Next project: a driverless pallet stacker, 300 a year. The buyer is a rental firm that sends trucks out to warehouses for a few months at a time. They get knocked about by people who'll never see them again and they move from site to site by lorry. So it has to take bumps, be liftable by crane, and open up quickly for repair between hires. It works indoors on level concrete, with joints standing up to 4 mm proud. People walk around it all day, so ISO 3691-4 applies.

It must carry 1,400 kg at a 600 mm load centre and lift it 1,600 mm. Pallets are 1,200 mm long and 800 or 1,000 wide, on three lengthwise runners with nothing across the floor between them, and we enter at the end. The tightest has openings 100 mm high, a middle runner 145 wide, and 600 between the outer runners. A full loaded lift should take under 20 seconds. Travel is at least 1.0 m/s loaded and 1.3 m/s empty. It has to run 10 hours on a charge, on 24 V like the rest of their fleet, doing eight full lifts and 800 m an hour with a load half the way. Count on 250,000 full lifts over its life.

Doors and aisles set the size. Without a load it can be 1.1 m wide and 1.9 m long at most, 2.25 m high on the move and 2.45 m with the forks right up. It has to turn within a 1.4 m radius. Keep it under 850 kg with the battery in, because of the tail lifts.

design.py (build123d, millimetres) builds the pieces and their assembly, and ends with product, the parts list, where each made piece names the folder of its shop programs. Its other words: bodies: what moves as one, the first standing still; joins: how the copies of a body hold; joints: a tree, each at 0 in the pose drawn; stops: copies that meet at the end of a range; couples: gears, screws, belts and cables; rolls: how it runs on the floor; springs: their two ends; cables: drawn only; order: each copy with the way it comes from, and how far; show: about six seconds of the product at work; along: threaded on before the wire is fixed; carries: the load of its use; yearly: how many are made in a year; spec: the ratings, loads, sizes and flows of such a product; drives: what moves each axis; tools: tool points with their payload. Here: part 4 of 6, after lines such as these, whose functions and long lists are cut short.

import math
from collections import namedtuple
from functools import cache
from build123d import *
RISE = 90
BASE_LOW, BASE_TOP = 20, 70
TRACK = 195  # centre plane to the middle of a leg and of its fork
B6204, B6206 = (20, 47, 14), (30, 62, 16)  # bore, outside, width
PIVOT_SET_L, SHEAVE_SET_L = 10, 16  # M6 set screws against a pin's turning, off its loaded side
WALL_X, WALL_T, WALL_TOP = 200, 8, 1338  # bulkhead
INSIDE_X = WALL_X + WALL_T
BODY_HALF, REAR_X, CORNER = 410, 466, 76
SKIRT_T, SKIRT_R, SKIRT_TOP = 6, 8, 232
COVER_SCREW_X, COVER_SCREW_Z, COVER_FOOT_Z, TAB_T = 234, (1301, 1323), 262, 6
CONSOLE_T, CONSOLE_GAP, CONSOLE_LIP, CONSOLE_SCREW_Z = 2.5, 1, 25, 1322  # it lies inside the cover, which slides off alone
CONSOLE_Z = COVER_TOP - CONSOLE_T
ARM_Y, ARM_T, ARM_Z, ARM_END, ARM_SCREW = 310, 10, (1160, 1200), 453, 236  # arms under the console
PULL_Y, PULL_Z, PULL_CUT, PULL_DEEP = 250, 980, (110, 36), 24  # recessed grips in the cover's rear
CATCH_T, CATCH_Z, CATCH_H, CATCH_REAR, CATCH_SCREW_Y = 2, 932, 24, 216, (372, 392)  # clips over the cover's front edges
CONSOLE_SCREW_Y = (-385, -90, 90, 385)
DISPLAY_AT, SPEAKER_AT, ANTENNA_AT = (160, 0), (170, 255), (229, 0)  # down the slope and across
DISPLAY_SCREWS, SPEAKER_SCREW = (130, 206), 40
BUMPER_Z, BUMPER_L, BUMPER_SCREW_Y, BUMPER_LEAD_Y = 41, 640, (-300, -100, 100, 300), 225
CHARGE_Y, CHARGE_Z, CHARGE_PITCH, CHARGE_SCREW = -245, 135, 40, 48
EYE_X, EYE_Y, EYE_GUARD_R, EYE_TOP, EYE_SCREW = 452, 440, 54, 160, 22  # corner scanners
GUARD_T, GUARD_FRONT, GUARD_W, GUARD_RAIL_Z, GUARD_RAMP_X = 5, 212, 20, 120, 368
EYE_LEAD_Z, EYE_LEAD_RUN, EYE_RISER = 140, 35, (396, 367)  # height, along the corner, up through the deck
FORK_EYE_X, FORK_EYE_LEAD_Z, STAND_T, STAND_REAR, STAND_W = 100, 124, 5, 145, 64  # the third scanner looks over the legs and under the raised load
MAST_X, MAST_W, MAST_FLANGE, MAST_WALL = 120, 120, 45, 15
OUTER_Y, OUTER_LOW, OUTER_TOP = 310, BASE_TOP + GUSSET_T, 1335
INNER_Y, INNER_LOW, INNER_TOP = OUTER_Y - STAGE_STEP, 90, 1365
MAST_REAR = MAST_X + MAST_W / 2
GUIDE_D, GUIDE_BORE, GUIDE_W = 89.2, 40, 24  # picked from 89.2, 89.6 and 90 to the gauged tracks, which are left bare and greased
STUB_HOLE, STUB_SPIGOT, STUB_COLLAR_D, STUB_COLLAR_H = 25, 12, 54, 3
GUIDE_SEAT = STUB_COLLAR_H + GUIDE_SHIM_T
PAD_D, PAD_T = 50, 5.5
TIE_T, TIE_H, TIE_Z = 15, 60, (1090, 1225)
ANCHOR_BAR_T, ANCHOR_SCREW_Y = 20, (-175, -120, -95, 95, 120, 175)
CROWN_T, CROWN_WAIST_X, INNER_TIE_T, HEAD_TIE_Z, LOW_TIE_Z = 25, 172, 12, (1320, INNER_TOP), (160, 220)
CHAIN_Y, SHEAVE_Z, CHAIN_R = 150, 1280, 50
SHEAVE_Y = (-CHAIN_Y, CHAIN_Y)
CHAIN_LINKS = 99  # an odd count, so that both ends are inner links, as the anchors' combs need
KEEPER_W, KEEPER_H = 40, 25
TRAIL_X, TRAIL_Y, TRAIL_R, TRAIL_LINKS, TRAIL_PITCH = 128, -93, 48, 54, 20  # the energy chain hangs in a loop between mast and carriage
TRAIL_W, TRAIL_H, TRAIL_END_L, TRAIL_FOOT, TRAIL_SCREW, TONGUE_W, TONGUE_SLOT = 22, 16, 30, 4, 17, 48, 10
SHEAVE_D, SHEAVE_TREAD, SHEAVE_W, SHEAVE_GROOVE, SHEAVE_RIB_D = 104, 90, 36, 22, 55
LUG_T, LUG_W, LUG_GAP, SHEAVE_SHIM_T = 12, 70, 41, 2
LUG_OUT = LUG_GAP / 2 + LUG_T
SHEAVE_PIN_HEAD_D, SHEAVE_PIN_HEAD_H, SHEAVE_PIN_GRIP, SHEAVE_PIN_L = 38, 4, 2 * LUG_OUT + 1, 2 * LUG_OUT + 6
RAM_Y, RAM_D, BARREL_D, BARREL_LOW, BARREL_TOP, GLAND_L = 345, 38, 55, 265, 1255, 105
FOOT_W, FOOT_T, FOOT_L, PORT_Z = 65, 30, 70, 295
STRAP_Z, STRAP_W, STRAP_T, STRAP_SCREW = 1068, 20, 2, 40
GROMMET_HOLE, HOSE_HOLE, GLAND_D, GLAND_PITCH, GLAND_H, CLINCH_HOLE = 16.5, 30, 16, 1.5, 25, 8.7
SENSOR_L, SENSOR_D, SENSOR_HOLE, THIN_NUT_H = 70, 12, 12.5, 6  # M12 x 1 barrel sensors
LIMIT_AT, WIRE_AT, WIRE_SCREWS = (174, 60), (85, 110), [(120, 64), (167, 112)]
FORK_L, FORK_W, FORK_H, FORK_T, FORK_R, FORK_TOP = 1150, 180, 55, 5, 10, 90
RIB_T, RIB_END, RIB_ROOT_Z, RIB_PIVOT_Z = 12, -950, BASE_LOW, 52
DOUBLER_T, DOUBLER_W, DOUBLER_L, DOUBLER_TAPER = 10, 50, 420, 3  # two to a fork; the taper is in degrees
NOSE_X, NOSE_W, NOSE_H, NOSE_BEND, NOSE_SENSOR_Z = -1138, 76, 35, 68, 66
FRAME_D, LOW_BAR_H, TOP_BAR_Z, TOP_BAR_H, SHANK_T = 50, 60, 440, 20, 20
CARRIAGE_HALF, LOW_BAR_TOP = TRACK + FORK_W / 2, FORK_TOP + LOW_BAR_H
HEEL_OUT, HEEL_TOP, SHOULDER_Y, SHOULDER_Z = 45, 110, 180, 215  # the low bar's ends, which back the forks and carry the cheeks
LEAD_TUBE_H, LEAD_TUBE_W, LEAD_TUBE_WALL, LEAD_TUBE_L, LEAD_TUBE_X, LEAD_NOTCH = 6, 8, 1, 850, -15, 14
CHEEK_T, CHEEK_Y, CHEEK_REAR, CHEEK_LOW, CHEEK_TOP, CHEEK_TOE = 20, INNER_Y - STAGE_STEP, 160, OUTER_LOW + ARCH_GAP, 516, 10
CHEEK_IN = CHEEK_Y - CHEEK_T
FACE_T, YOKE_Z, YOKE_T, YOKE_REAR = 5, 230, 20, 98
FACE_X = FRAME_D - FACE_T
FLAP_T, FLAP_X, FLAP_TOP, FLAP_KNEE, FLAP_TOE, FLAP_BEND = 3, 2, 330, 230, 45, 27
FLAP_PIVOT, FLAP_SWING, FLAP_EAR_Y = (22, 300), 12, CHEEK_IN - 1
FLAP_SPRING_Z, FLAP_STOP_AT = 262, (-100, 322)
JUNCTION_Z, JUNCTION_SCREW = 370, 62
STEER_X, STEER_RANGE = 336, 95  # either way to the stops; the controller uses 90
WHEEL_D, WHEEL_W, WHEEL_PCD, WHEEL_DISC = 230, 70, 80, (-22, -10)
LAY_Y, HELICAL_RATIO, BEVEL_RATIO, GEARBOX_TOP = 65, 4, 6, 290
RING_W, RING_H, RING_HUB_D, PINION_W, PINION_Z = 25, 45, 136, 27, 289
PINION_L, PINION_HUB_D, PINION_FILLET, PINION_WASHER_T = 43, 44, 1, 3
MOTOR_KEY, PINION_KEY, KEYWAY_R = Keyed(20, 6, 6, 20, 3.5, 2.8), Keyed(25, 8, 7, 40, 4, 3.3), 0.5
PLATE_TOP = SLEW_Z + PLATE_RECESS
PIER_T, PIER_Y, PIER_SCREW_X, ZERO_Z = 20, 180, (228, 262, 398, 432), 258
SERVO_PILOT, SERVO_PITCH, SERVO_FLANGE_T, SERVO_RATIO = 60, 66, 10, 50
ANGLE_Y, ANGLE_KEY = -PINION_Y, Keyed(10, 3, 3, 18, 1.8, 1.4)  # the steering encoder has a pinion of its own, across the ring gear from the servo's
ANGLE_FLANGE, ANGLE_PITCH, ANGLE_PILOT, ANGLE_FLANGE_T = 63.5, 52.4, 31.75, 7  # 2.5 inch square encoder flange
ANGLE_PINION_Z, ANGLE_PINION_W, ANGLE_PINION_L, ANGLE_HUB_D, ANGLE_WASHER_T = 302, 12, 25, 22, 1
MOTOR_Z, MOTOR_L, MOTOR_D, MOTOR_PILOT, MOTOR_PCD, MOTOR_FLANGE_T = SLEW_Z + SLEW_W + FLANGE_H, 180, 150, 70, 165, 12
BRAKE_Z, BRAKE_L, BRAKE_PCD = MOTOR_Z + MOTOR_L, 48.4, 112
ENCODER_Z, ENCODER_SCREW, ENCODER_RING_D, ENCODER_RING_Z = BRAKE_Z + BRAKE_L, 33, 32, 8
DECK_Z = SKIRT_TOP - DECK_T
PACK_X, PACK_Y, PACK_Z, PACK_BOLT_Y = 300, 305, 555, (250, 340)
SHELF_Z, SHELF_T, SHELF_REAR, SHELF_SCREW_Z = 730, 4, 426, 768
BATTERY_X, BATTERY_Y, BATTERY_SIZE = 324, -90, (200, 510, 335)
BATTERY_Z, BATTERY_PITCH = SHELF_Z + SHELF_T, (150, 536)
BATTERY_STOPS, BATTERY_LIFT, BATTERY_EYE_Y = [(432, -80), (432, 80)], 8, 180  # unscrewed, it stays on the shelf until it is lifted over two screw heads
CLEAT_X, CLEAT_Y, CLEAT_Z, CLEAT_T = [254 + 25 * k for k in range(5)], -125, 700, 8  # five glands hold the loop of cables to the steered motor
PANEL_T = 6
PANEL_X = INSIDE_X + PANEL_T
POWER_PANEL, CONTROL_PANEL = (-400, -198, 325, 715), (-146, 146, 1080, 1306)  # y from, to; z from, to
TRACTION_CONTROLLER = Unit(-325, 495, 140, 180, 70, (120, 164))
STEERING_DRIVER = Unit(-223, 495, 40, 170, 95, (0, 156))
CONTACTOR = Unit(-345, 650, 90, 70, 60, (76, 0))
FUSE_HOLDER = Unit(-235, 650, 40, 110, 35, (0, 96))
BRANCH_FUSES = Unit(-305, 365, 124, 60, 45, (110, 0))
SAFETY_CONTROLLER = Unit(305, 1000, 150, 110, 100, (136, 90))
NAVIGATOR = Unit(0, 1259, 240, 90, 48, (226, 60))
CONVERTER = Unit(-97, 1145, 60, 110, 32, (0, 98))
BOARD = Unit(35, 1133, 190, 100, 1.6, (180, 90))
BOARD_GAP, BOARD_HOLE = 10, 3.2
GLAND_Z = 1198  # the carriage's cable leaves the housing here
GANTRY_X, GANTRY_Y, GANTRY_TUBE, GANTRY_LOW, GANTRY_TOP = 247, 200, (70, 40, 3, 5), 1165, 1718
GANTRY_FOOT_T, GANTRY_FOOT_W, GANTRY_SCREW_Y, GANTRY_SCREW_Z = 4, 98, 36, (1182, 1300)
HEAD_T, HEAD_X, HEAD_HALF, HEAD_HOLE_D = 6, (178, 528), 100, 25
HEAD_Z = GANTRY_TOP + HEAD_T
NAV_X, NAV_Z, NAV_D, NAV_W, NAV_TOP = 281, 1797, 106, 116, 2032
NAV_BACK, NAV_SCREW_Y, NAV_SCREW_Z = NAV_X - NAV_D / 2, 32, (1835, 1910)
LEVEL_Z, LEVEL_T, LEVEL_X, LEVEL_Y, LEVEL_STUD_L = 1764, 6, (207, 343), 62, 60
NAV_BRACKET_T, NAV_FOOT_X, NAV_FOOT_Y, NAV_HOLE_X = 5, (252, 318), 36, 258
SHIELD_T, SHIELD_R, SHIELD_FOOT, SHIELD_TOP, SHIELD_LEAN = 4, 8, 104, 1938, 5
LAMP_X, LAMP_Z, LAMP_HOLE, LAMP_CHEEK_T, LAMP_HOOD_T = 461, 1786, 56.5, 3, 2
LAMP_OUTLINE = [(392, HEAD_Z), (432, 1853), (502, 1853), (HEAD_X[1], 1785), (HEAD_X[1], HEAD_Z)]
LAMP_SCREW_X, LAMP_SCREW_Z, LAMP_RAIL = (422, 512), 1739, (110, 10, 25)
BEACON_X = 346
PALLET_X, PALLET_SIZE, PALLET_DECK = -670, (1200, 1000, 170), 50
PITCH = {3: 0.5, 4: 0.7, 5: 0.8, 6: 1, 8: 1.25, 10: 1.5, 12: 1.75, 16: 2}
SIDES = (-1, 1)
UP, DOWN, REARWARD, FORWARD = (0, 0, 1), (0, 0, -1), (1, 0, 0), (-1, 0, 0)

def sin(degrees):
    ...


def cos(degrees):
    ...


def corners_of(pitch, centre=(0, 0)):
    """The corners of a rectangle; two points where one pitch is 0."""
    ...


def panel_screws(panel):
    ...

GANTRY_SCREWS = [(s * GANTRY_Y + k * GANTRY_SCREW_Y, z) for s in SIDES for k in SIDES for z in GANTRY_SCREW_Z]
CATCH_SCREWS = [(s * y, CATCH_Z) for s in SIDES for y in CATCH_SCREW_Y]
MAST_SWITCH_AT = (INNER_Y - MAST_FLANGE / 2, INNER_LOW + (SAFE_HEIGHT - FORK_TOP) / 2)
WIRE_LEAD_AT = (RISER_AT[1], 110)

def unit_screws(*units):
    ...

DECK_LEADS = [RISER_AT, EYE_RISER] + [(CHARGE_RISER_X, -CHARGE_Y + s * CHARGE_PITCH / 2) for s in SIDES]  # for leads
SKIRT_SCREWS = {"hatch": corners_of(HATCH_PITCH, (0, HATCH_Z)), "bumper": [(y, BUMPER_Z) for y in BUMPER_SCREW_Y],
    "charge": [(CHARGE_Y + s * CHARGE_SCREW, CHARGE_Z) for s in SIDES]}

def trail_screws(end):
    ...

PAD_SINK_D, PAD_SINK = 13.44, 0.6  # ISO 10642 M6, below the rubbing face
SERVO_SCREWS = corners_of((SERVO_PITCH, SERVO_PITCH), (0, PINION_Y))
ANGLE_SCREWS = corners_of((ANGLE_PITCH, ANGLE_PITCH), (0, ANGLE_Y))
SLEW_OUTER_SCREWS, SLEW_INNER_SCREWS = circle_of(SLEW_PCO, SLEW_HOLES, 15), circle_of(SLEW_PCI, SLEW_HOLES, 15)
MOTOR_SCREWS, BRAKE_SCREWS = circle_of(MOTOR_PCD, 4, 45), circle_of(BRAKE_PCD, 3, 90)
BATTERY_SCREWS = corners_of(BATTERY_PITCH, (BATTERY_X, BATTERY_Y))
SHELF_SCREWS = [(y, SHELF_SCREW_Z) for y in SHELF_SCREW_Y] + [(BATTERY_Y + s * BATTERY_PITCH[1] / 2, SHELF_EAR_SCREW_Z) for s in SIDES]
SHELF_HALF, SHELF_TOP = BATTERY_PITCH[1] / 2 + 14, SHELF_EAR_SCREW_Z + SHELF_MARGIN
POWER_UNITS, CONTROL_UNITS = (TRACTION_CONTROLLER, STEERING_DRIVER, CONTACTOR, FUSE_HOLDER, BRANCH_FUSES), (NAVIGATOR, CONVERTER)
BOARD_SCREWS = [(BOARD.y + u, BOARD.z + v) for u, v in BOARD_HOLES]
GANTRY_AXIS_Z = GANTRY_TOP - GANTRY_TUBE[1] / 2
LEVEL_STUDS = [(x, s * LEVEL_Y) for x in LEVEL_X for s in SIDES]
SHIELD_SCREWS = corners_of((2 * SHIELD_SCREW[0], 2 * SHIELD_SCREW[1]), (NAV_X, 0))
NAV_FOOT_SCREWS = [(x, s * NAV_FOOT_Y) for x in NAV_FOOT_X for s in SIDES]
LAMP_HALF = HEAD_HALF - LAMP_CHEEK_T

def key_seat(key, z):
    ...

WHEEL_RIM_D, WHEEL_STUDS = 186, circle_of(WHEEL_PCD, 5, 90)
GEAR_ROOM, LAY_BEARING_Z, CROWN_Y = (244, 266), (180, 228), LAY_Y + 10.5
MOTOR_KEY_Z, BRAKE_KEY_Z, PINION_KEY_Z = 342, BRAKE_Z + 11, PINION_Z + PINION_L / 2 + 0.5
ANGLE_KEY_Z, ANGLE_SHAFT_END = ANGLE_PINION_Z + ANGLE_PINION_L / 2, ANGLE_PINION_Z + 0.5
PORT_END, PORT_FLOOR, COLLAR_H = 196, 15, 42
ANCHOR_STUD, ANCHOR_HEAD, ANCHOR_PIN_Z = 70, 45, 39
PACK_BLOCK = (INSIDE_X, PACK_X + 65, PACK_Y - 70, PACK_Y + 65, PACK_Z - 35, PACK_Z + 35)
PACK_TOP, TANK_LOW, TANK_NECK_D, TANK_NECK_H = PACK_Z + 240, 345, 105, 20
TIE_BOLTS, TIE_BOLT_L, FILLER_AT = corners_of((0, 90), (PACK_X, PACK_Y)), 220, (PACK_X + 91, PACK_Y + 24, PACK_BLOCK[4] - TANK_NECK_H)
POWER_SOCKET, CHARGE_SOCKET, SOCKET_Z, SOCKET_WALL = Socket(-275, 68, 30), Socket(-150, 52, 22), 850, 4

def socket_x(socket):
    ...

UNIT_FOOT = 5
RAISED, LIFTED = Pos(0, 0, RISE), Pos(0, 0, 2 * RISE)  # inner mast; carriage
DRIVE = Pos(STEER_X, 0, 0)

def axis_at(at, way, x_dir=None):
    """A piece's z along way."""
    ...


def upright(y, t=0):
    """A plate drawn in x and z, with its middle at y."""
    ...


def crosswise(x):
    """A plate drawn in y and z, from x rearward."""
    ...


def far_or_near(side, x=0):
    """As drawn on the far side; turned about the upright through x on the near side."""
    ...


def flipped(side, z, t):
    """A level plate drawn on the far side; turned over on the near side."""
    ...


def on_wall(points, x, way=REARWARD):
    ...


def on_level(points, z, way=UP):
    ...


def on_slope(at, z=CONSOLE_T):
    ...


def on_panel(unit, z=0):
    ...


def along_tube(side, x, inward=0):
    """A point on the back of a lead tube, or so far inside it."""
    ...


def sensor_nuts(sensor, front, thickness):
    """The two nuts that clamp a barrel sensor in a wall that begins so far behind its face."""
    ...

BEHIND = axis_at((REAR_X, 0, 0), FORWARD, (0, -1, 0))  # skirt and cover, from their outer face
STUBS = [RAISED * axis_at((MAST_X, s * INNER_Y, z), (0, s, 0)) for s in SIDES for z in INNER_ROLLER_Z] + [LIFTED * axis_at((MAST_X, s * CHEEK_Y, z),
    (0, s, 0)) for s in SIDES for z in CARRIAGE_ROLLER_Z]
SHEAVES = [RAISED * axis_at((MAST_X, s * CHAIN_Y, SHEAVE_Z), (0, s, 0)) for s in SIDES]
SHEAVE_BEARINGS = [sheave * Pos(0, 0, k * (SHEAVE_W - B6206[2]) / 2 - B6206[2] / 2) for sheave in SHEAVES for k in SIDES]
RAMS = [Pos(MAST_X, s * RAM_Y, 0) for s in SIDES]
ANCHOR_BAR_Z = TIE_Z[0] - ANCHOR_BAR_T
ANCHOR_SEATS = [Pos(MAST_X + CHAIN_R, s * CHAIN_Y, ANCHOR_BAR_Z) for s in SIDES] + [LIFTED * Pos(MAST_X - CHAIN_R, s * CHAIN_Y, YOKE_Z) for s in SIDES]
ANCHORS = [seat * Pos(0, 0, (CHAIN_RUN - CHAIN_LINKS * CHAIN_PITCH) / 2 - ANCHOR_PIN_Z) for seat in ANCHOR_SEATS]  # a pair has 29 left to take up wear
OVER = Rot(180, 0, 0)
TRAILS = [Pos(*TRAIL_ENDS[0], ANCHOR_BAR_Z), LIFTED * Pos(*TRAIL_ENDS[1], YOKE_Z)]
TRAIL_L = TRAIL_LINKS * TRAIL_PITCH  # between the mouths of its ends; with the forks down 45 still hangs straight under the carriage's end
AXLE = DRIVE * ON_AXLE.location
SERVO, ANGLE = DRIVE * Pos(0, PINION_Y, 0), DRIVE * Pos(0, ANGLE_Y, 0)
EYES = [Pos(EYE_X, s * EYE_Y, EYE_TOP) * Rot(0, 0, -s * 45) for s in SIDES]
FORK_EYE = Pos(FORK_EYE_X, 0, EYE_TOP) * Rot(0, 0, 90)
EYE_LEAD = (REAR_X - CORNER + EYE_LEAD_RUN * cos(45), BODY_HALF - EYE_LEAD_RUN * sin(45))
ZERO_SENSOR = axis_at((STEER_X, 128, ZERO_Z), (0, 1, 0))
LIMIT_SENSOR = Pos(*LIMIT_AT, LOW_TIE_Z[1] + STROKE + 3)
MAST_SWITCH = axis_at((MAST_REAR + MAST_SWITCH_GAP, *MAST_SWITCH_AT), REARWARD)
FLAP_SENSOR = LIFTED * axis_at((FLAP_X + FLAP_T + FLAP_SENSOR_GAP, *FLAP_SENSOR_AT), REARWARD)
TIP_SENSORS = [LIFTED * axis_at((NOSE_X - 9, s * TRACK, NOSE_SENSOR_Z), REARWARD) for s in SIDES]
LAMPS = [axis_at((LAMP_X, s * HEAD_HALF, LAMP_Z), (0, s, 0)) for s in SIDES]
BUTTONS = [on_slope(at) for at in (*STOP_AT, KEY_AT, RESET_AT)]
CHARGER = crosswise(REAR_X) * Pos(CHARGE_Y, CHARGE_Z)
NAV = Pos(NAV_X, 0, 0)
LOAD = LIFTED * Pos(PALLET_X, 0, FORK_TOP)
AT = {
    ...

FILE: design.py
    "Gearbox hub bearing": [AXLE * Pos(0, 0, 14)],
    "Gearbox crown bearing": [AXLE * Pos(0, 0, 93)],
    "Gearbox lay bearing": [DRIVE * Pos(0, LAY_Y, z) for z in LAY_BEARING_Z],
    "Gearbox input bearing": [DRIVE * Pos(0, 0, GEAR_ROOM[1] + 24)],
    "Gearbox wheel shaft": [AXLE],
    "Gearbox lay shaft": [DRIVE * Pos(0, LAY_Y, 0)],
    "Gearbox input pinion": [DRIVE],
    "Drive wheel centre": [AXLE],
    "Drive wheel tyre": [AXLE],
    "Wheel nut": [AXLE * Pos(*at, WHEEL_DISC[0]) * OVER for at in WHEEL_STUDS],
    "Traction stator": [DRIVE],
    "Traction rotor": [DRIVE],
    "Motor screw": [DRIVE * at for at in on_level(MOTOR_SCREWS, MOTOR_Z + MOTOR_FLANGE_T)],
    "Key": [DRIVE * key_seat(MOTOR_KEY, z) for z in (MOTOR_KEY_Z, BRAKE_KEY_Z)],
    "Brake body": [DRIVE * Pos(0, 0, BRAKE_Z)],
    "Brake disc": [DRIVE * Pos(0, 0, BRAKE_Z)],
    "Brake screw": [DRIVE * at for at in on_level(BRAKE_SCREWS, ENCODER_Z)],
    "Encoder ring": [DRIVE * Pos(0, 0, ENCODER_Z + ENCODER_RING_Z)],
    "Encoder set screw": [axis_at((STEER_X, ENCODER_RING_D / 2, ENCODER_Z + ENCODER_RING_Z), (0, 1, 0))],
    "Encoder body": [DRIVE * Pos(0, 0, ENCODER_Z)],
    "Encoder screw": [DRIVE * Pos(s * ENCODER_SCREW, 0, ENCODER_Z + 3) for s in SIDES],
    "Steering servo": [SERVO],
    "Servo output": [SERVO],
    "Servo screw": [DRIVE * at for at in on_level(SERVO_SCREWS, PLATE_TOP + SERVO_FLANGE_T)],
    "Steering pinion": [SERVO * Pos(0, 0, PINION_Z)],
    "Pinion key": [SERVO * key_seat(PINION_KEY, PINION_KEY_Z)],
    "Pinion washer": [SERVO * Pos(0, 0, PINION_Z) * OVER],
    "Pinion screw": [SERVO * Pos(0, 0, PINION_Z - PINION_WASHER_T) * OVER],
    "Steering encoder": [ANGLE],
    "Steering encoder shaft": [ANGLE],
    "Steering encoder screw": [DRIVE * at for at in on_level(ANGLE_SCREWS, PLATE_TOP + ANGLE_FLANGE_T)],
    "Encoder pinion": [ANGLE * Pos(0, 0, ANGLE_PINION_Z)],
    "Encoder pinion key": [ANGLE * key_seat(ANGLE_KEY, ANGLE_KEY_Z)],
    "Encoder pinion washer": [ANGLE * Pos(0, 0, ANGLE_PINION_Z) * OVER],
    "Encoder pinion screw": [ANGLE * Pos(0, 0, ANGLE_PINION_Z - ANGLE_WASHER_T) * OVER],
    # inner mast
    "Inner channel": [RAISED * far_or_near(-s, MAST_X) * Pos(0, -INNER_Y, INNER_LOW) for s in SIDES],
    "Crown plate": [RAISED * Pos(0, 0, INNER_TOP)],
    "Head tie": [RAISED * crosswise(MAST_REAR - MAST_W)],
    "Low tie": [RAISED * crosswise(MAST_REAR - INNER_TIE_T)],
    "Sheave lug": [RAISED * Pos(MAST_X, 0, SHEAVE_Z) * upright(y + k * (LUG_OUT - LUG_T / 2), LUG_T) for y in SHEAVE_Y for k in SIDES],
    "Chain keeper": [RAISED * Pos(MAST_X, y, INNER_TOP - KEEPER_H / 2) for y in SHEAVE_Y],
    "Stub axle": STUBS,
    "Guide shim": [stub * Pos(0, 0, STUB_COLLAR_H) for stub in STUBS],
    "Guide roller inner": [stub * Pos(0, 0, GUIDE_SEAT) for stub in STUBS],
    "Guide roller outer": [stub * Pos(0, 0, GUIDE_SEAT) for stub in STUBS],
    "Thrust pad": [stub * Pos(0, 0, GUIDE_SEAT + GUIDE_W) for stub in STUBS],
    "Pad screw": [stub * Pos(0, 0, GUIDE_SEAT + GUIDE_W + PAD_T - PAD_SINK) for stub in STUBS],
    "Sheave": SHEAVES,
    "Sheave bearing inner": SHEAVE_BEARINGS,
    "Sheave bearing outer": SHEAVE_BEARINGS,
    "Sheave shim": [sheave * Pos(0, 0, k * (SHEAVE_W + SHEAVE_SHIM_T) / 2 - SHEAVE_SHIM_T / 2) for sheave in SHEAVES for k in SIDES],
    "Sheave pin": [sheave * Pos(0, 0, -LUG_OUT) for sheave in SHEAVES],
    "Sheave set screw": on_wall([(y + k * (LUG_OUT - LUG_T / 2), SHEAVE_Z + RISE) for y in SHEAVE_Y for k in SIDES], MAST_X - B6206[0] / 2 - SHEAVE_SET_L, FORWARD),
    "Sheave circlip": [sheave * Pos(0, 0, SHEAVE_PIN_GRIP - LUG_OUT + 0.05) for sheave in SHEAVES],
    # hydraulics and chains
    "Cylinder barrel": RAMS,
    "Cylinder ram": [RAISED * ram for ram in RAMS],
    "Burst valve": [ram * axis_at((0, 0, PORT_Z), REARWARD) for ram in RAMS],
    "Cylinder nut": [ram * Pos(0, 0, BARREL_LOW - FOOT_T) * OVER for ram in RAMS],
    "Ram bolt": [RAISED * ram * Pos(0, 0, INNER_TOP + CROWN_T) for ram in RAMS],
    "Cylinder strap": [axis_at((MAST_X, s * OUTER_Y, STRAP_Z), (0, s, 0)) for s in SIDES],
    "Strap screw": [axis_at((MAST_X + k * STRAP_SCREW, s * (OUTER_Y + STRAP_T), STRAP_Z), (0, s, 0)) for s in SIDES for k in SIDES],
    "Anchor bar": [Pos(0, 0, ANCHOR_BAR_Z)],
    "Anchor screw": on_level([(WALL_X - TIE_T / 2, y) for y in ANCHOR_SCREW_Y], ANCHOR_BAR_Z, DOWN),
    "Chain anchor": ANCHORS,
    "Lift chain": ANCHORS,
    "Anchor nut": [seat * OVER for seat in ANCHOR_SEATS],
    "Anchor lock nut": [seat * OVER * Pos(0, 0, 14.8) for seat in ANCHOR_SEATS] + [seat * Pos(0, 0, t) for seat, t in zip(ANCHOR_SEATS, [ANCHOR_BAR_T] * 2 + [YOKE_T] * 2)],
    "Energy chain": TRAILS,
    "Energy chain screw": [end * axis_at((*at, -TRAIL_FOOT), DOWN) for end in TRAILS for at in trail_screws((0, 0))],
    "Valve block": [Location()],
    "Pump motor": [Location()],
    "Oil tank": [Location()],
    "Filler cap": [Pos(FILLER_AT)],
    "Tank clamp": [Pos(PACK_X, PACK_Y, FILLER_AT[2] + 4)],
    "Tie bolt": on_level(TIE_BOLTS, PACK_TOP),
    "Pack bolt": on_wall([(y, PACK_Z) for y in PACK_BOLT_Y], WALL_X, FORWARD),
    # carriage
    "Low bar": [LIFTED * crosswise(0)],
    "Top bar": [LIFTED * Pos(FRAME_D / 2, 0, TOP_BAR_Z + TOP_BAR_H / 2)],
    "Shank": [LIFTED * Pos(FRAME_D / 2, s * (CARRIAGE_HALF - SHANK_T / 2), SHOULDER_Z) for s in SIDES],
    "Carriage cheek": [LIFTED * upright(s * (CHEEK_Y - CHEEK_T / 2), CHEEK_T) for s in SIDES],
    "Face plate": [LIFTED * crosswise(FACE_X)],
    "Yoke": [LIFTED * Pos(0, 0, YOKE_Z)],
    "Fork": [LIFTED * axis_at((0, s * TRACK, FORK_TOP), DOWN, (0, 1, 0)) for s in SIDES],
    "Fork rib": [LIFTED * upright(s * TRACK + k * (FORK_W / 2 - FORK_T - RIB_T / 2), RIB_T) for s in SIDES for k in SIDES],
    "Fork doubler": [LIFTED * Pos(0, s * TRACK, 0) * flipped(k, FORK_TOP - FORK_T - DOUBLER_T, DOUBLER_T) for s in SIDES for k in SIDES],
    "Lead tube": [LIFTED * axis_at(along_tube(s, LEAD_TUBE_X), (-cos(DOUBLER_TAPER), -s * sin(DOUBLER_TAPER), 0), (0, 0, s)) for s in SIDES],
    "Fork nose": [LIFTED * Pos(0, s * TRACK, 0) * crosswise(NOSE_X) for s in SIDES],
    "Pallet flap": [LIFTED * crosswise(FLAP_X)],
    "Flap pivot": [LIFTED * axis_at((FLAP_PIVOT[0], s * (CHEEK_IN - 5), FLAP_PIVOT[1]), (0, -s, 0)) for s in SIDES],
    "Flap spring": [LIFTED * axis_at((FLAP_X + FLAP_T, 0, FLAP_SPRING_Z), REARWARD)],
    "Spring seat screw": [LIFTED * axis_at((x, 0, FLAP_SPRING_Z), way) for x, way in ((FLAP_X, FORWARD), (FRAME_D, REARWARD))],
    "Spring seat nut": [LIFTED * axis_at((x, 0, FLAP_SPRING_Z), way) for x, way in ((FLAP_X + FLAP_T, REARWARD), (FACE_X, FORWARD))],
    "Flap stop": [LIFTED * axis_at((FLAP_X + FLAP_T + 4, *FLAP_STOP_AT), FORWARD)],
    "Flap stop nut": [LIFTED * axis_at((FRAME_D, *FLAP_STOP_AT), REARWARD)],
    "Junction box": [LIFTED * crosswise(FRAME_D) * Pos(0, JUNCTION_Z)],
    "Junction screw": [LIFTED * at for at in on_wall([(s * JUNCTION_SCREW, JUNCTION_Z) for s in SIDES], FRAME_D + 4)],
    "Wire stud": [LIFTED * axis_at((*WIRE_AT, YOKE_Z), DOWN)],
    "Tip sensor": TIP_SENSORS,
    "Proximity switch": [ZERO_SENSOR, LIMIT_SENSOR, FLAP_SENSOR],
    "Mast switch": [MAST_SWITCH],
    "Sensor nut": [axis_at((STEER_X, PIER_Y - PIER_T / 2, ZERO_Z), (0, -1, 0)), Pos(*LIMIT_AT, ANCHOR_BAR_Z) * OVER,
                   *sensor_nuts(FLAP_SENSOR, FACE_X - FLAP_SENSOR.position.X, FACE_T), *(nut for tip in TIP_SENSORS for nut in sensor_nuts(tip, NOSE_X - tip.position.X, FORK_T)),
                   Pos(BEACON_X, 0, HEAD_Z), Pos(*ANTENNA_AT, CONSOLE_Z) * OVER, *on_wall([MAST_SWITCH_AT], INSIDE_X)],
    # electrics
    "Height encoder": [Pos(0, 0, BASE_TOP)],
    "Height encoder screw": on_level(WIRE_SCREWS, BASE_TOP + 4),
    "Grommet": on_wall([(LIMIT_AT[1], GLAND_Z), WIRE_LEAD_AT], WALL_X),
    "Hose grommet": on_wall([(s * RAM_Y, PORT_Z) for s in SIDES], WALL_X),
    "Deck grommet": on_level([(x, -y) for x, y in DECK_LEADS[1:]] + DECK_LEADS[:3], DECK_Z),
    "Cable gland": on_wall([(0, GLAND_Z)], INSIDE_X) + [axis_at((x, CLEAT_Y, CLEAT_Z), (0, 1, 0), UP) for x in CLEAT_X],
    "Skirt grommet": [axis_at((EYE_LEAD[0], s * EYE_LEAD[1], EYE_LEAD_Z), (1, s, 0), UP) * Pos(0, 0, -SKIRT_T) for s in SIDES],
    "Stand grommet": on_wall([(0, FORK_EYE_LEAD_Z)], STAND_REAR - STAND_T),
    "Power panel": [crosswise(INSIDE_X)],
    "Control panel": [crosswise(INSIDE_X)],
    "Panel screw": on_wall(panel_screws(POWER_PANEL) + panel_screws(CONTROL_PANEL), PANEL_X),
    "Traction controller": [on_panel(TRACTION_CONTROLLER)],
    "Steering driver": [on_panel(STEERING_DRIVER)],
    "Main contactor": [on_panel(CONTACTOR)],
    "Main fuse": [on_panel(FUSE_HOLDER)],
    "Branch fuses": [on_panel(BRANCH_FUSES)],
    "Safety controller": [on_panel(SAFETY_CONTROLLER, -PANEL_T)],
    "Navigation controller": [on_panel(NAVIGATOR)],
    "Converter": [on_panel(CONVERTER)],
    "Unit screw": on_wall(unit_screws(*POWER_UNITS, *CONTROL_UNITS), PANEL_X + UNIT_FOOT) + on_wall(unit_screws(SAFETY_CONTROLLER), INSIDE_X + UNIT_FOOT),
    "Standoff": on_wall(BOARD_SCREWS, PANEL_X),
    "Interface board": [on_panel(BOARD, BOARD_GAP)],
    "Board screw": on_wall(BOARD_SCREWS, PANEL_X + BOARD_GAP + BOARD.depth),
    "Battery shelf": [Pos(0, 0, SHELF_Z)],
    "Shelf gusset": [upright(BATTERY_Y + s * (SHELF_HALF + SHELF_T / 2), SHELF_T) for s in SIDES],
    "Cable cleat": [upright(CLEAT_Y - CLEAT_T / 2, CLEAT_T)],
    "Clinch nut": on_level(BATTERY_SCREWS + BATTERY_STOPS, SHELF_Z, DOWN),
    "Shelf screw": on_wall(SHELF_SCREWS, INSIDE_X + SHELF_T),
    "Battery": [Pos(BATTERY_X, BATTERY_Y, BATTERY_Z)],
    "Battery screw": on_level(BATTERY_SCREWS, BATTERY_Z + 4),
    "Battery stop": on_level(BATTERY_STOPS, BATTERY_Z),
    "Battery plug": [Pos(socket_x(POWER_SOCKET), POWER_SOCKET.y, SOCKET_Z)],
    "Charging plug": [Pos(socket_x(CHARGE_SOCKET), CHARGE_SOCKET.y, SOCKET_Z)],
    "Corner scanner": EYES,
    "Corner scanner hood": EYES,
    "Corner scanner screw": [eye * Pos(k * EYE_SCREW, 0, GUARD_T) for eye in EYES for k in SIDES],
    "Fork scanner": [FORK_EYE],
    "Fork scanner hood": [FORK_EYE],
    "Fork scanner screw": [FORK_EYE * Pos(k * EYE_SCREW, 0, STAND_T) for k in SIDES],
    "Bumper": [crosswise(REAR_X) * Pos(0, BUMPER_Z)],
    "Bumper screw": on_wall(SKIRT_SCREWS["bumper"], REAR_X + 6),
    "Charging block": [CHARGER],
    "Charging contact": [CHARGER * Pos(s * CHARGE_PITCH / 2, 0) for s in SIDES],
    "Charging screw": on_wall(SKIRT_SCREWS["charge"], REAR_X + 10),
    # gantry and head
    "Gantry post": [far_or_near(s, GANTRY_X) * Pos(0, GANTRY_Y, GANTRY_LOW) for s in SIDES],
    "Gantry beam": [Pos(GANTRY_X, 0, GANTRY_AXIS_Z) * Rot(90, 0, 0)],
    "Gantry foot": [Pos(0, s * GANTRY_Y, 0) * crosswise(INSIDE_X) for s in SIDES],
    "Gantry screw": on_wall(GANTRY_SCREWS, INSIDE_X + GANTRY_FOOT_T),
    "Head plate": [Pos(0, 0, GANTRY_TOP)],
    "Lamp rail": [Pos(sum(LAMP_SCREW_X) / 2, s * (LAMP_HALF - LAMP_RAIL[1] / 2), HEAD_Z + LAMP_RAIL[2] / 2) for s in SIDES],
    "Snap bush": [Pos(GANTRY_X, 0, HEAD_Z)],
    "Levelling stud": on_level(LEVEL_STUDS, GANTRY_TOP + LEVEL_STUD_L),
    "Levelling nut": on_level(LEVEL_STUDS, HEAD_Z) + on_level(LEVEL_STUDS, LEVEL_Z, DOWN) + on_level(LEVEL_STUDS, LEVEL_Z + LEVEL_T),
    "Levelling plate": [Pos(0, 0, LEVEL_Z)],
    "Scanner bracket": [Pos(0, 0, LEVEL_Z + LEVEL_T)],
    "Bracket screw": on_level(NAV_FOOT_SCREWS, LEVEL_Z + LEVEL_T + NAV_BRACKET_T),
    "Navigation scanner": [NAV],
    "Navigation scanner base": [NAV],
    "Navigation scanner head": [NAV],
    "Scanner screw": on_wall([(s * NAV_SCREW_Y, z) for s in SIDES for z in NAV_SCREW_Z], NAV_BACK - NAV_BRACKET_T, FORWARD),
    "Scanner shield": [far_or_near(s, NAV_X) * Pos(0, 0, HEAD_Z) for s in SIDES],
    "Shield screw": on_level(SHIELD_SCREWS, HEAD_Z + SHIELD_T),
    "Lamp hood": [Pos(0, 0, LAMP_OUTLINE[1][1]) * OVER],
    "Lamp cheek": [upright(s * (HEAD_HALF - LAMP_CHEEK_T / 2), LAMP_CHEEK_T) for s in SIDES],
    "Side lamp": LAMPS,
    "Lamp lens": LAMPS,
    "Lamp nut": [lamp * Pos(0, 0, -LAMP_CHEEK_T) * OVER for lamp in LAMPS],
    "Lamp screw": [axis_at((x, s * HEAD_HALF, LAMP_SCREW_Z), (0, s, 0)) for s in SIDES for x in LAMP_SCREW_X],
    "Beacon base": [Pos(BEACON_X, 0, GANTRY_TOP)],
    "Beacon dome": [Pos(BEACON_X, 0, GANTRY_TOP)],
    # cover and console
    "Cover": [BEHIND],
    "Cover pull": on_wall([(s * PULL_Y, PULL_Z) for s in SIDES], REAR_X),
    "Cover clip": [axis_at((WALL_X - CATCH_T, 0, CATCH_Z), REARWARD, (0, s, 0)) for s in SIDES],
    "Clip screw": on_wall(CATCH_SCREWS, WALL_X - CATCH_T, FORWARD),
    "Cover screw": [axis_at((COVER_SCREW_X, s * BODY_HALF, z), (0, s, 0)) for s in SIDES for z in COVER_SCREW_Z] + on_wall([(s * PIER_Y, COVER_FOOT_Z) for s in SIDES], REAR_X),
    "Console": [Pos(0, 0, CONSOLE_Z)],
    "Console screw": on_wall([(y, CONSOLE_SCREW_Z) for y in CONSOLE_SCREW_Y], WALL_X - CONSOLE_T, FORWARD),
    "Arm screw": [on_slope((ARM_SCREW, s * ARM_Y)) for s in SIDES],
    "Stop button": BUTTONS[:2],
    "Stop button head": BUTTONS[:2],
    "Key switch": BUTTONS[2:3],
    "Reset button": BUTTONS[3:],
    "Button nut": [button * Pos(0, 0, -CONSOLE_T) * OVER for button in BUTTONS],
    "Display": [on_slope(DISPLAY_AT)],
    "Display glass": [on_slope(DISPLAY_AT)],
    "Display screw": [on_slope(at, CONSOLE_T + 5) for at in corners_of(DISPLAY_SCREWS, DISPLAY_AT)],
    "Display nut": [on_slope(at, 0) * OVER for at in corners_of(DISPLAY_SCREWS, DISPLAY_AT)],
    "Speaker": [on_slope(SPEAKER_AT, 0)],
    "Speaker screw": [on_slope(at) for at in corners_of((0, 2 * SPEAKER_SCREW), SPEAKER_AT)],
    "Antenna": [Pos(*ANTENNA_AT, CONSOLE_Z + CONSOLE_T)],
    # the load
    "Pallet": [LOAD],
    "Brown carton": [LOAD * Pos(x, y, PALLET_DECK) * Rot(0, 0, turn) for x, y, turn in ((-230, -262, 0), (-205, 160, 90))],
    "White carton": [LOAD * Pos(x, y, PALLET_DECK) * Rot(0, 0, turn) for x, y, turn in ((125, -262, 0), (436, -240, 0), (285, 165, 90))],
}


def placed(name, piece):
    return [at * piece for at in AT[name]]


def every(*names):
    return [f"{name}-{k + 1}" for name in names for k in range(len(AT[name]))]


def some(name, *numbers):
    return [f"{name}-{k}" for k in numbers]


# ---- What the pieces are

S235, S355, C45, GEAR_STEEL, ALUMINIUM = "mild steel S235", "structural steel S355", "steel C45", "case-hardening steel 16MnCr5", "aluminium 6061-T6"
BLACK, ZINC, OILED, TREAD, SCANNER_BLUE = "#1c1d1f paint", "zinc steel", "steel", "#8a6a1e plastic", "#1e78c8 paint"
GUIDE = (GUIDE_BORE, GUIDE_D, GUIDE_W)
LOAD_ROLLER = "polyurethane load roller 80 x 70 for two 6204, 600 kg"
DRIVE_WHEEL = "polyurethane drive wheel 230 x 70, five holes on 80"
CASTER = "heavy balance castor with polyurethane wheel 125 x 50, plate 135 x 110, 700 kg"
SLEWING = "bolted crossed roller bearing 90 x 210 x 25, sealed, through holes in both rings, static 76.8 kN"
GEARBOX = "upright drive gearbox 24:1, helical and spiral bevel stages in oil, 300 N m"
TRACTION_MOTOR = "AC induction motor 24 V 1.5 kW, 3000 rpm, 4.8 N m, 12 N m peak"
BRAKE = "fail-safe motor brake 10 N m, 24 V 25 W, keyed bore 20, tapped for an encoder"
ENCODER = "two-channel safety encoder PL d, hollow shaft 12, 1024 lines, 24 V"
STEERING_ENCODER = "two-channel absolute multiturn safety encoder PL d, square flange 63.5, keyed shaft 10, 24 V 2 W"
SERVO_MOTOR = "servo motor 24 V 400 W, 3000 rpm, with absolute encoder and planetary gearbox 50:1, 55 N m"
GUIDE_ROLLER = "mast roller bearing 40 x 89.2 x 24, sealed cylindrical rollers, static 48 kN"
SHEAVE_BEARING = "ball bearing 6206-2RS, 30 x 62 x 16"
CYLINDER = "hydraulic cylinder, single-acting, 38 ram x 800, 200 bar, with hose-burst valve"
POWER_PACK = "hydraulic power pack 24 V 2.2 kW, 7 l/min at 160 bar, 11.6 l/min unloaded, 3.5 l tank, with check, relief and lowering valves"
SAFETY_SCANNER = "safety laser scanner PL d, two OSSD outputs, 270 degrees, 3 m switched fields, 60 x 60 x 86, 24 V 4 W"
LEAF_CHAIN = f"leaf chain LH0844, {CHAIN_LINKS} pitches with an inner link at each end, breaks at 44.5 kN, with two anchors M16"
NAV_SCANNER = "navigation laser scanner 360 degrees, 24 V 20 W"
CHARGING = "charging contact block, two poles, 100 A"
LAMP = "side warning lamp with LEDs, 24 V 5 W"
BEACON = "signal beacon 54 mm with LEDs, 24 V 2 W"
STOP_BUTTON = "two-channel emergency stop button for a 22.3 hole, mushroom 40, 2 NC"
DISPLAY = "touch display 7 inch, 24 V 6 W"


def made(folder, material, finish, **more):
    return {"folder": folder, "material": material, "finish": finish, **more}


def bought(name, material, finish, grams, threads=(), **more):
    return {"bought": name, "material": material, "finish": finish, "grams": grams, **({"threads": list(threads)} if threads else {}), **more}


def male(d, start, end, pitch=None):
    return {"male": True, "d": d, "pitch": pitch or PITCH[d], "from": start, "to": end}


def female(d, start, end, pitch=None):
    return {**male(d, start, end, pitch), "male": False}


FLANGE_NUT = bought("flange nut M12, class 8, DIN 6923", "steel", ZINC, 20, [female(12, (0, 0, 0), (0, 0, 12))])
SCANNER_BODY = bought(SAFETY_SCANNER, "aluminium", SCANNER_BLUE, 200, [female(5, (s * EYE_SCREW, 0, 0), (s * EYE_SCREW, 0, -10)) for s in SIDES])
SCANNER_HOOD = bought(SAFETY_SCANNER, "PC", "black plastic", 50)

SENSOR_THREAD, BUTTON_THREAD = [male(12, (0, 0, 2), (0, 0, SENSOR_L - 8), 1)], [male(22, (0, 0, -0.5), (0, 0, -14), 1.5)]

PIECES = {
    "Base beam": made("base_beam", S355, BLACK),
    "Beam end": made("beam_end", S355, BLACK),
    "Beam cap": made("beam_cap", S235, BLACK),
    "Leg bar": made("leg_bar", S355, BLACK),
    "Leg plate": made("leg_plate", S355, BLACK),
    "Leg nose": made("leg_nose", S235, BLACK),
    "Leg root": made("leg_root", S355, BLACK),
    "Mast gusset": made("mast_gusset", S355, BLACK),
    "Outer channel": made("outer_channel", S355, BLACK),
    "Web screw": {"bought": "ISO7380 M8x12"},
    "Side box": made("side_box", S235, BLACK),
    "Box cap": made("box_cap", S235, BLACK),
    "Cylinder foot": made("cylinder_foot", S355, BLACK),
    "Mast bracket": made("mast_bracket", S355, BLACK),
    "Lifting eye": made("lifting_eye", S355, BLACK),
    "Anchor tie": made("anchor_tie", S355, BLACK),
    "Mast tie": made("mast_tie", S355, BLACK),
    "Bulkhead": made("bulkhead", S235, BLACK, threads=[female(GLAND_D, (0, GLAND_Z, 0), (0, GLAND_Z, WALL_T), GLAND_PITCH),
        female(SENSOR_D, (*MAST_SWITCH_AT, 0), (*MAST_SWITCH_AT, WALL_T), 1)]),
    "Pier": made("pier", S235, BLACK, threads=[female(SENSOR_D, (STEER_X, ZERO_Z, 0), (STEER_X, ZERO_Z, PIER_T), 1)]),
    "Steering stop": made("steering_stop", S355, BLACK),
    "Scanner stand": made("scanner_stand", S235, BLACK),
    "Caster deck": made("caster_deck", S235, BLACK),
    "Caster sleeve": made("caster_sleeve", S355, BLACK),
    "Skirt": made("skirt", S235, BLACK),
    "Lower guard": made("lower_guard", S235, BLACK),
    "Near upper guard": made("near_upper_guard", S235, BLACK),
    "Far upper guard": made("far_upper_guard", S235, BLACK),
    "Cover tab": made("cover_tab", S235, BLACK),
    "Console arm": made("console_arm", S235, BLACK),
    "Hole plug": bought("hole plug 40, for 5 mm plate", "LDPE", "black plastic", 4),
    "Hatch": made("hatch", S235, BLACK),
    "Hatch screw": {"bought": "ISO7380 M6x10"},
    "Bogie link": made("bogie_link", S355, BLACK),
    "Roller axle": made("roller_axle", C45, OILED),
    "Roller core": bought(LOAD_ROLLER, "steel", "steel", 820),
    "Roller tyre": bought(LOAD_ROLLER, "polyurethane", TREAD, 170),
    "Roller spacer": made("roller_spacer", S235, OILED),
    "Roller bearing inner": {"bought": "BEARING 6204"},
    "Roller bearing outer": {"bought": "BEARING 6204"},
    "Roller shim": bought("shim ring DIN 988 20 x 28 x 1.2", "steel", "steel", 2.8),
    "Spring pin": bought("spring pin ISO 8752 4 x 32", "spring steel", "blackened steel", 2),
    "Bogie pivot": made("bogie_pivot", C45, ZINC),
    "Pivot circlip": bought("shaft circlip DIN 471 20 x 1.2", "spring steel", "blackened steel", 1.3, flexible=True),
    "Pivot set screw": {"bought": "ISO4026 M6x10"},
    "Grease nipple": bought("grease nipple DIN 71412 A M6", "steel", ZINC, 3, [male(6, (0, 0, 0), (0, 0, -5))]),
    "Flush nipple": bought("flush grease nipple DIN 3405 A M6", "steel", ZINC, 2, [male(6, (0, 0, 0), (0, 0, -5))]),
    "Caster bush": bought("wrapped bush 22 x 25 x 20, PTFE lined", "steel", "bronze", 17),
    "Caster carrier": made("caster_carrier", S235, BLACK),
    "Caster shim": made("caster_shim", S235, ZINC),
    "Caster post": made("caster_post", C45, OILED),
    "Caster spring": made("caster_spring", "spring steel", "blackened steel"),
    "Post screw": {"bought": "ISO4762 M12x25"},
    "Stop washer": bought("shaft end washer 8.4 x 34 x 3", "steel", ZINC, 20),
    "Stop screw": {"bought": "ISO4762 M8x16"},
    "Caster plate": bought(CASTER, "steel", ZINC, 800),
    "Caster fork": bought(CASTER, "steel", ZINC, 1300),
    "Caster wheel": bought(CASTER, "polyurethane", TREAD, 1100),
    "Caster screw": {"bought": "ISO4762 M10x20"},
    "Drive plate": made("drive_plate", S355, BLACK),
    "Plate dowel": {"bought": "ISO2338 8x30"},
    "Plate screw": {"bought": "ISO4762 M10x40"},
    "Slewing outer ring": bought(SLEWING, "bearing steel 100Cr6", "steel", 2900),
    "Slewing inner ring": bought(SLEWING, "bearing steel 100Cr6", "steel", 2000),
    "Slewing screw": {"bought": "ISO4762 M8x30"},
    "Ring gear": made("ring_gear", GEAR_STEEL, OILED),
    "Motor flange": made("motor_flange", S355, OILED),
    "Turret screw": {"bought": "ISO4762 M8x100"},
    "Gearbox case": bought(GEARBOX, "cast iron", "dark grey paint", 14500, [female(8, (*at, GEARBOX_TOP), (*at, GEARBOX_TOP - 20)) for at in SLEW_INNER_SCREWS]),
    "Gearbox hub seal": bought(GEARBOX, "rubber NBR", "black rubber", 25),
    "Gearbox hub bearing": bought(GEARBOX, "bearing steel 100Cr6", "steel", 230),
    "Gearbox crown bearing": bought(GEARBOX, "bearing steel 100Cr6", "steel", 110),
    "Gearbox lay bearing": bought(GEARBOX, "bearing steel 100Cr6", "steel", 70),
    "Gearbox input bearing": bought(GEARBOX, "bearing steel 100Cr6", "steel", 130),
    "Gearbox wheel shaft": bought(GEARBOX, GEAR_STEEL, "steel", 2500, [male(12, (*at, WHEEL_DISC[0] + 6), (*at, WHEEL_DISC[0] - 15)) for at in WHEEL_STUDS]),
    "Gearbox lay shaft": bought(GEARBOX, GEAR_STEEL, "steel", 1450),
    "Gearbox input pinion": bought(GEARBOX, GEAR_STEEL, "steel", 500),
    "Drive wheel centre": bought(DRIVE_WHEEL, "cast iron", "dark grey paint", 4600),
    "Drive wheel tyre": bought(DRIVE_WHEEL, "polyurethane", TREAD, 1200),
    "Wheel nut": FLANGE_NUT,
    "Traction stator": bought(TRACTION_MOTOR, "aluminium", "aluminium", 10500, [female(6, (*at, BRAKE_Z), (*at, BRAKE_Z - 16)) for at in BRAKE_SCREWS]),
    "Traction rotor": bought(TRACTION_MOTOR, "steel", "steel", 4800),
    "Motor screw": {"bought": "ISO4762 M8x30"},
    "Key": bought("parallel key DIN 6885 A 6 x 6 x 20", "steel C45", "steel", 5),
    "Brake body": bought(BRAKE, "steel", ZINC, 2340, [female(4, (s * ENCODER_SCREW, 0, BRAKE_L), (s * ENCODER_SCREW, 0, BRAKE_L - 10)) for s in SIDES]),
    "Brake disc": bought(BRAKE, "steel", "dark grey paint", 255),
    "Brake screw": {"bought": "ISO4762 M6x60"},
    "Encoder ring": bought(ENCODER, "steel", "steel", 45, [female(4, (0, 6, 0), (0, ENCODER_RING_D / 2, 0))]),
    "Encoder set screw": {"bought": "ISO4026 M4x10"},
    "Encoder body": bought(ENCODER, "PA6-GF30", "black plastic", 50),
    "Encoder screw": {"bought": "ISO4762 M4x10"},
    "Steering servo": bought(SERVO_MOTOR, "aluminium", "black paint", 3400),
    "Servo output": bought(SERVO_MOTOR, "steel", "steel", 800, [female(8, (0, 0, PINION_Z + 0.5), (0, 0, PINION_Z + 20.5))]),
    "Servo screw": {"bought": "ISO4762 M6x25"},
    "Steering pinion": made("steering_pinion", GEAR_STEEL, OILED),
    "Pinion key": bought("parallel key DIN 6885 A 8 x 7 x 40", "steel C45", "steel", 17),
    "Pinion washer": bought("shaft end washer 8.4 x 34 x 3", "steel", ZINC, 20),
    "Pinion screw": {"bought": "ISO4762 M8x20"},
    "Steering encoder": bought(STEERING_ENCODER, "aluminium", "aluminium", 380),
    "Steering encoder shaft": bought(STEERING_ENCODER, "stainless steel 304", "stainless steel", 100, [female(4, (0, 0, ANGLE_SHAFT_END), (0, 0, ANGLE_SHAFT_END + 10))]),
    "Steering encoder screw": {"bought": "ISO4762 M5x16"},
    "Encoder pinion": made("encoder_pinion", C45, OILED),
    "Encoder pinion key": bought("parallel key DIN 6885 A 3 x 3 x 18", "steel C45", "steel", 1.2),
    "Encoder pinion washer": bought("shaft end washer 4.3 x 16 x 1", "steel", ZINC, 1.5),
    "Encoder pinion screw": {"bought": "ISO4762 M4x10"},
    "Inner channel": made("inner_channel", S355, BLACK),
    "Crown plate": made("crown_plate", S355, BLACK),
    "Head tie": made("head_tie", S355, BLACK),
    "Low tie": made("low_tie", S355, BLACK),
    "Sheave lug": made("sheave_lug", S355, BLACK),
    "Chain keeper": made("chain_keeper", S235, BLACK),
    "Stub axle": made("stub_axle", S355, OILED),
    "Guide shim": bought("shim ring DIN 988 40 x 50 x 1", "steel", "steel", 5.5),
    "Guide roller inner": bought(GUIDE_ROLLER, "bearing steel 100Cr6", "steel", 230),
    "Guide roller outer": bought(GUIDE_ROLLER, "bearing steel 100Cr6", "steel", 720),
    "Thrust pad": made("thrust_pad", "phosphor bronze", "bronze"),
    "Pad screw": {"bought": "ISO10642 M6x16"},
    "Sheave": made("sheave", C45, "blackened steel"),
    "Sheave bearing inner": bought(SHEAVE_BEARING, "bearing steel 100Cr6", "steel", 65),
    "Sheave bearing outer": bought(SHEAVE_BEARING, "bearing steel 100Cr6", "steel", 135),
    "Sheave shim": bought("shim ring 30 x 40 x 2", "steel", "steel", 9),
    "Sheave pin": made("sheave_pin", C45, OILED),
    "Sheave set screw": {"bought": "ISO4026 M6x16"},
    "Sheave circlip": bought("shaft circlip DIN 471 30 x 1.5", "spring steel", "blackened steel", 3.3, flexible=True),
    "Cylinder barrel": bought(CYLINDER, "steel", "black paint", 6900, [male(12, (0, 0, BARREL_LOW - 15), (0, 0, BARREL_LOW - FOOT_T - 15)),
        female(18, (BARREL_D / 2, 0, PORT_Z), (PORT_FLOOR, 0, PORT_Z), 1.5)]),
    "Cylinder ram": bought(CYLINDER, "hardened shaft steel", "chrome", 9600, [female(12, (0, 0, INNER_TOP), (0, 0, INNER_TOP - 28))]),
    "Burst valve": bought(CYLINDER, "steel", ZINC, 90, [male(18, (0, 0, 30), (0, 0, PORT_FLOOR), 1.5)]),
    "Cylinder nut": FLANGE_NUT,
    "Ram bolt": {"bought": "ISO4017 M12x40"},
    "Cylinder strap": made("cylinder_strap", S235, BLACK),
    "Strap screw": {"bought": "ISO4762 M6x12"},
    "Anchor bar": made("anchor_bar", S355, BLACK, threads=[female(SENSOR_D, (*LIMIT_AT, 0), (*LIMIT_AT, ANCHOR_BAR_T), 1)]),
    "Anchor screw": {"bought": "ISO4762 M8x40"},
    "Chain anchor": bought(LEAF_CHAIN, "alloy steel 42CrMo4", "blackened steel", 230, [male(16, (0, 0, 0), (0, 0, -ANCHOR_STUD))]),
    "Lift chain": bought(LEAF_CHAIN, "alloy steel 42CrMo4", "blackened steel", 85),
    "Anchor nut": {"bought": "ISO4032 M16"},
    "Anchor lock nut": {"bought": "ISO4035 M16"},
    "Energy chain": bought(f"energy chain 22 x 16, bend radius {TRAIL_R}, {TRAIL_LINKS} links, {TRAIL_L} long between its flanged ends", "PA6-GF30", "black plastic", 14),
    "Energy chain screw": {"bought": "ISO4762 M4x12"},
    "Valve block": bought(POWER_PACK, "aluminium", "aluminium", 5600, [female(10, (INSIDE_X, y, PACK_Z), (INSIDE_X + 24, y, PACK_Z)) for y in PACK_BOLT_Y] + [female(6,
        (*at, PACK_BLOCK[5]), (*at, PACK_BLOCK[5] - 18)) for at in TIE_BOLTS]),
    "Pump motor": bought(POWER_PACK, "steel", "black paint", 10500),
    "Oil tank": bought(POWER_PACK, "HDPE", "white plastic", 520, [female(24, FILLER_AT, (*FILLER_AT[:2], FILLER_AT[2] - 12), 2)]),
    "Filler cap": bought("breather cap M24 x 2", "PA6", "red plastic", 15, [male(24, (0, 0, 0), (0, 0, -10), 2)]),
    "Tank clamp": bought("worm-drive hose clip 100 to 120", "stainless steel 304", "stainless steel", 45),
    "Tie bolt": bought("hexagon tie bolt M6 x 220", "steel", ZINC, 50, [male(6, (0, 0, 24 - TIE_BOLT_L), (0, 0, -TIE_BOLT_L))]),
    "Pack bolt": {"bought": "ISO4017 M10x25"},
    "Low bar": made("low_bar", S355, BLACK),
    "Top bar": made("top_bar", S355, BLACK),
    "Shank": made("shank", S355, BLACK),
    "Carriage cheek": made("carriage_cheek", S355, BLACK),
    "Face plate": made("face_plate", S235, BLACK),
    "Yoke": made("yoke", S355, BLACK),
    "Fork": made("fork", S355, BLACK),
    "Fork rib": made("fork_rib", S355, BLACK),
    "Fork doubler": made("fork_doubler", S355, BLACK),
    "Lead tube": made("lead_tube", S235, BLACK),
    "Fork nose": made("fork_nose", S235, BLACK),
    "Pallet flap": made("pallet_flap", S235, ZINC),
    "Flap pivot": bought("shoulder screw 8 x 5, M6", "steel", "blackened steel", 9, [male(6, (0, 0, -5), (0, 0, -14.5))]),
    "Flap spring": made("flap_spring", "spring steel", "blackened steel"),
    "Spring seat screw": {"bought": "ISO7380 M6x14"},
    "Spring seat nut": {"bought": "ISO7040 M6"},
    "Flap stop": {"bought": "ISO4017 M6x50"},
    "Flap stop nut": {"bought": "ISO4032 M6"},
    "Junction box": bought("sensor junction box, 4 ports M12, 24 V", "PA6-GF30", "dark grey plastic", 220),
    "Junction screw": {"bought": "ISO4762 M5x10"},
    "Wire stud": {"bought": "ISO4762 M6x12"},
    "Tip sensor": bought("photoelectric sensor M12, 24 V", "brass", "nickel", 30, SENSOR_THREAD),
    "Proximity switch": bought("inductive proximity switch M12, non-flush, 8 mm range, 24 V", "brass", "nickel", 30, SENSOR_THREAD),
    "Mast switch": bought("inductive safety switch M12 PL d, two OSSD outputs, on from 0.5 to 4 mm, 24 V", "stainless steel 304", "stainless steel", 35, SENSOR_THREAD),
    "Sensor nut": {"bought": "ISO4035 M12x1"},
    "Height encoder": bought("draw-wire encoder 2000 mm, absolute, CAN, 24 V", "aluminium", "aluminium", 750),
    "Height encoder screw": {"bought": "ISO4762 M6x12"},
    "Grommet": bought("rubber grommet 16.5 x 10.5 x 8, with a 7 collar", "rubber EPDM", "black rubber", 4),
    "Skirt grommet": bought("rubber grommet 16.5 x 10.5 x 6", "rubber EPDM", "black rubber", 2),
    "Stand grommet": bought("split rubber grommet 16.5 x 10.5 x 5", "rubber EPDM", "black rubber", 2),
    "Hose grommet": bought("split rubber grommet 30 x 13 x 8", "rubber NBR", "black rubber", 9),
    "Deck grommet": bought("rubber grommet 16.5 x 10.5 x 10", "rubber EPDM", "black rubber", 3),
    "Cable gland": {"bought": "GLAND M16"},
    "Power panel": made("power_panel", ALUMINIUM, "aluminium"),
    "Control panel": made("control_panel", ALUMINIUM, "aluminium"),
    "Panel screw": {"bought": "ISO4762 M6x12"},
    "Traction controller": bought("AC motor controller 24 V 250 A peak, CAN, with two-channel safe torque off, and precharge from its control supply", "aluminium", "black plastic", 1700),
    "Steering driver": bought("servo driver 24 V 60 A peak, CAN, with two-channel safe torque off", "aluminium", "dark grey paint", 600),
    "Main contactor": bought("sealed DC contactor 24 V 400 A, with mirror contact", "PA6-GF30 V0", "black plastic", 620),
    "Main fuse": bought("fuse holder with ANL fuse 250 A", "PA6-GF30 V0", "black plastic", 180),
    "Branch fuses": bought("two-way fuse box with fuses 160 A and 50 A", "PA6-GF30 V0", "black plastic", 260),
    "Safety controller": bought("safety controller PL e with speed and position monitor, pulse-tested inputs, monitored reset and force-guided outputs, CAN, 24 V 5 W", "PC", "yellow plastic", 900),
    "Navigation controller": bought("navigation controller with Wi-Fi, Ethernet and CAN, 24 V 20 W", "aluminium", "dark grey paint", 1400),
    "Converter": bought("isolated DC converter 24 V to 24 V 200 W, 12.5 A for 3 s and then limited to 8.3 A, with input fuse", "aluminium", "aluminium", 350),
    "Unit screw": {"bought": "ISO4762 M5x10"},
    "Standoff": bought("hexagon standoff M3 x 10, male and female", "brass", "brass", 2, [male(3, (0, 0, 0), (0, 0, -6)), female(3, (0, 0, BOARD_GAP), (0, 0, BOARD_GAP - 7))]),
    "Interface board": made("interface_board", "FR4", "green plastic"),
    "Board screw": {"bought": "ISO4762 M3x6"},
    "Battery shelf": made("battery_shelf", S235, BLACK),
    "Shelf gusset": made("shelf_gusset", S235, BLACK),
    "Cable cleat": made("cable_cleat", S235, BLACK, threads=[female(GLAND_D, (x, CLEAT_Z, 0), (x, CLEAT_Z, CLEAT_T), GLAND_PITCH) for x in CLEAT_X]),
    "Clinch nut": {"bought": "CLINCH M6"},
    "Shelf screw": {"bought": "ISO4762 M8x12"},
    "Battery": bought("LiFePO4 battery 24 V 180 Ah with management, protection, thermistors, keyed output relay and a fused, switched charging port", "steel", "dark grey paint", 58000),
    "Battery screw": {"bought": "ISO4762 M6x12"},
    "Battery stop": {"bought": "ISO4762 M6x10"},
    "Battery plug": bought("two-pole battery plug 350 A, red key", "PC", "red plastic", 300),
    "Charging plug": bought("two-pole battery plug 120 A, blue key", "PC", "blue plastic", 140),
    "Corner scanner": SCANNER_BODY,
    "Corner scanner hood": SCANNER_HOOD,
    "Corner scanner screw": {"bought": "ISO7380 M5x12"},
    "Fork scanner": SCANNER_BODY,
    "Fork scanner hood": SCANNER_HOOD,
    "Fork scanner screw": {"bought": "ISO7380 M5x12"},
    "Bumper": bought("foam safety edge 640 x 34 x 90 on its rail, two-channel, switches within 10", "foam", "black rubber", 750),
    "Bumper screw": {"bought": "ISO4762 M6x12"},
    "Charging block": bought(CHARGING, "PA6-GF30 V0", "black plastic", 110),
    "Charging contact": bought(CHARGING, "brass", "brass", 75),
    "Charging screw": {"bought": "ISO7380 M6x16"},
    "Gantry post": made("gantry_post", S235, BLACK),
    "Gantry beam": made("gantry_beam", S235, BLACK),
    "Gantry foot": made("gantry_foot", S235, BLACK),
    "Gantry screw": {"bought": "ISO4762 M8x12"},
    "Head plate": made("head_plate", S235, BLACK),
    "Lamp rail": made("lamp_rail", S235, BLACK),
    "Snap bush": bought("snap bush 25 x 21, for 9 mm plate", "PA6", "black plastic", 2),
    "Levelling stud": {"bought": "ROD M6x60"},
    "Levelling nut": {"bought": "ISO4032 M6"},
    "Levelling plate": made("levelling_plate", S235, BLACK),
    "Scanner bracket": made("scanner_bracket", S235, BLACK),
    "Bracket screw": {"bought": "ISO4017 M6x12"},
    "Navigation scanner": bought(NAV_SCANNER, "aluminium", SCANNER_BLUE, 1700,
        [female(6, (-NAV_D / 2, s * NAV_SCREW_Y, z), (12 - NAV_D / 2, s * NAV_SCREW_Y, z)) for s in SIDES for z in NAV_SCREW_Z]),
    "Navigation scanner base": bought(NAV_SCANNER, "aluminium", "black paint", 300),
    "Navigation scanner head": bought(NAV_SCANNER, "PC", "black plastic", 400),
    "Scanner screw": {"bought": "ISO4762 M6x16"},
    "Scanner shield": made("scanner_shield", S355, BLACK),
    "Shield screw": {"bought": "ISO7380 M6x10"},
    "Lamp hood": made("lamp_hood", S235, BLACK),
    "Lamp cheek": made("lamp_cheek", S235, BLACK),
    "Side lamp": bought(LAMP, "aluminium", "black paint", 190, [male(56, (0, 0, 0), (0, 0, -16), 1.5)]),
    "Lamp lens": bought(LAMP, "glass", "#d8dcdc plastic", 35),
    "Lamp nut": bought("ring nut M56 x 1.5", "aluminium", "black paint", 20, [female(56, (0, 0, 0), (0, 0, 8), 1.5)]),
    "Lamp screw": {"bought": "ISO7380 M6x12", "finish": "stainless steel"},
    "Beacon base": bought(BEACON, "PC", "grey plastic", 50, [male(12, (0, 0, 0), (0, 0, HEAD_T + 10), 1)]),
    "Beacon dome": bought(BEACON, "PC", "#b4e68c plastic", 30),
    "Cover": made("cover", "steel DC01", "#16226e paint"),
    "Cover pull": bought("recessed pull 110 x 36, snaps into 2 mm sheet", "PA6", "black plastic", 28),
    "Cover clip": made("cover_clip", "steel DC01", BLACK),
    "Clip screw": {"bought": "ISO4762 M6x10"},
    "Cover screw": {"bought": "ISO7380 M6x8", "finish": "stainless steel"},
    "Console": made("console", "steel DC01", BLACK),
    "Console screw": {"bought": "ISO7380 M6x10"},
    "Arm screw": {"bought": "ISO7380 M5x10"},
    "Stop button": bought(STOP_BUTTON, "PA6", "yellow plastic", 42, BUTTON_THREAD),
    "Stop button head": bought(STOP_BUTTON, "PA6", "red plastic", 14),
    "Key switch": bought("key switch 22 mm, 2 NO", "PA6", "nickel", 60, BUTTON_THREAD),
    "Reset button": bought("push button 22 mm, 2 NO", "PA6", "blue plastic", 35, BUTTON_THREAD),
    "Button nut": bought("fixing ring M22 x 1.5", "PA6", "grey plastic", 4, [female(22, (0, 0, 0), (0, 0, 6), 1.5)]),
    "Display": bought(DISPLAY, "ABS", "dark grey plastic", 520),
    "Display glass": bought(DISPLAY, "glass", "#28506e plastic", 60),
    "Display screw": {"bought": "ISO7380 M4x14"},
    "Display nut": {"bought": "ISO10511 M4"},
    "Speaker": bought("speaker 66 mm, 8 ohm 5 W", "steel", "black paint", 110, [female(4, (0, s * SPEAKER_SCREW, 0), (0, s * SPEAKER_SCREW, -7)) for s in SIDES]),
    "Speaker screw": {"bought": "ISO7380 M4x8"},
    "Antenna": bought("Wi-Fi puck antenna, M12 stud", "ABS", "black plastic", 45, [male(12, (0, 0, 0), (0, 0, -14), 1)]),
    "Pallet": bought("plastic pallet 1200 x 1000, three runners", "HDPE", "#2a4fc0 plastic", 18000, prop=True),
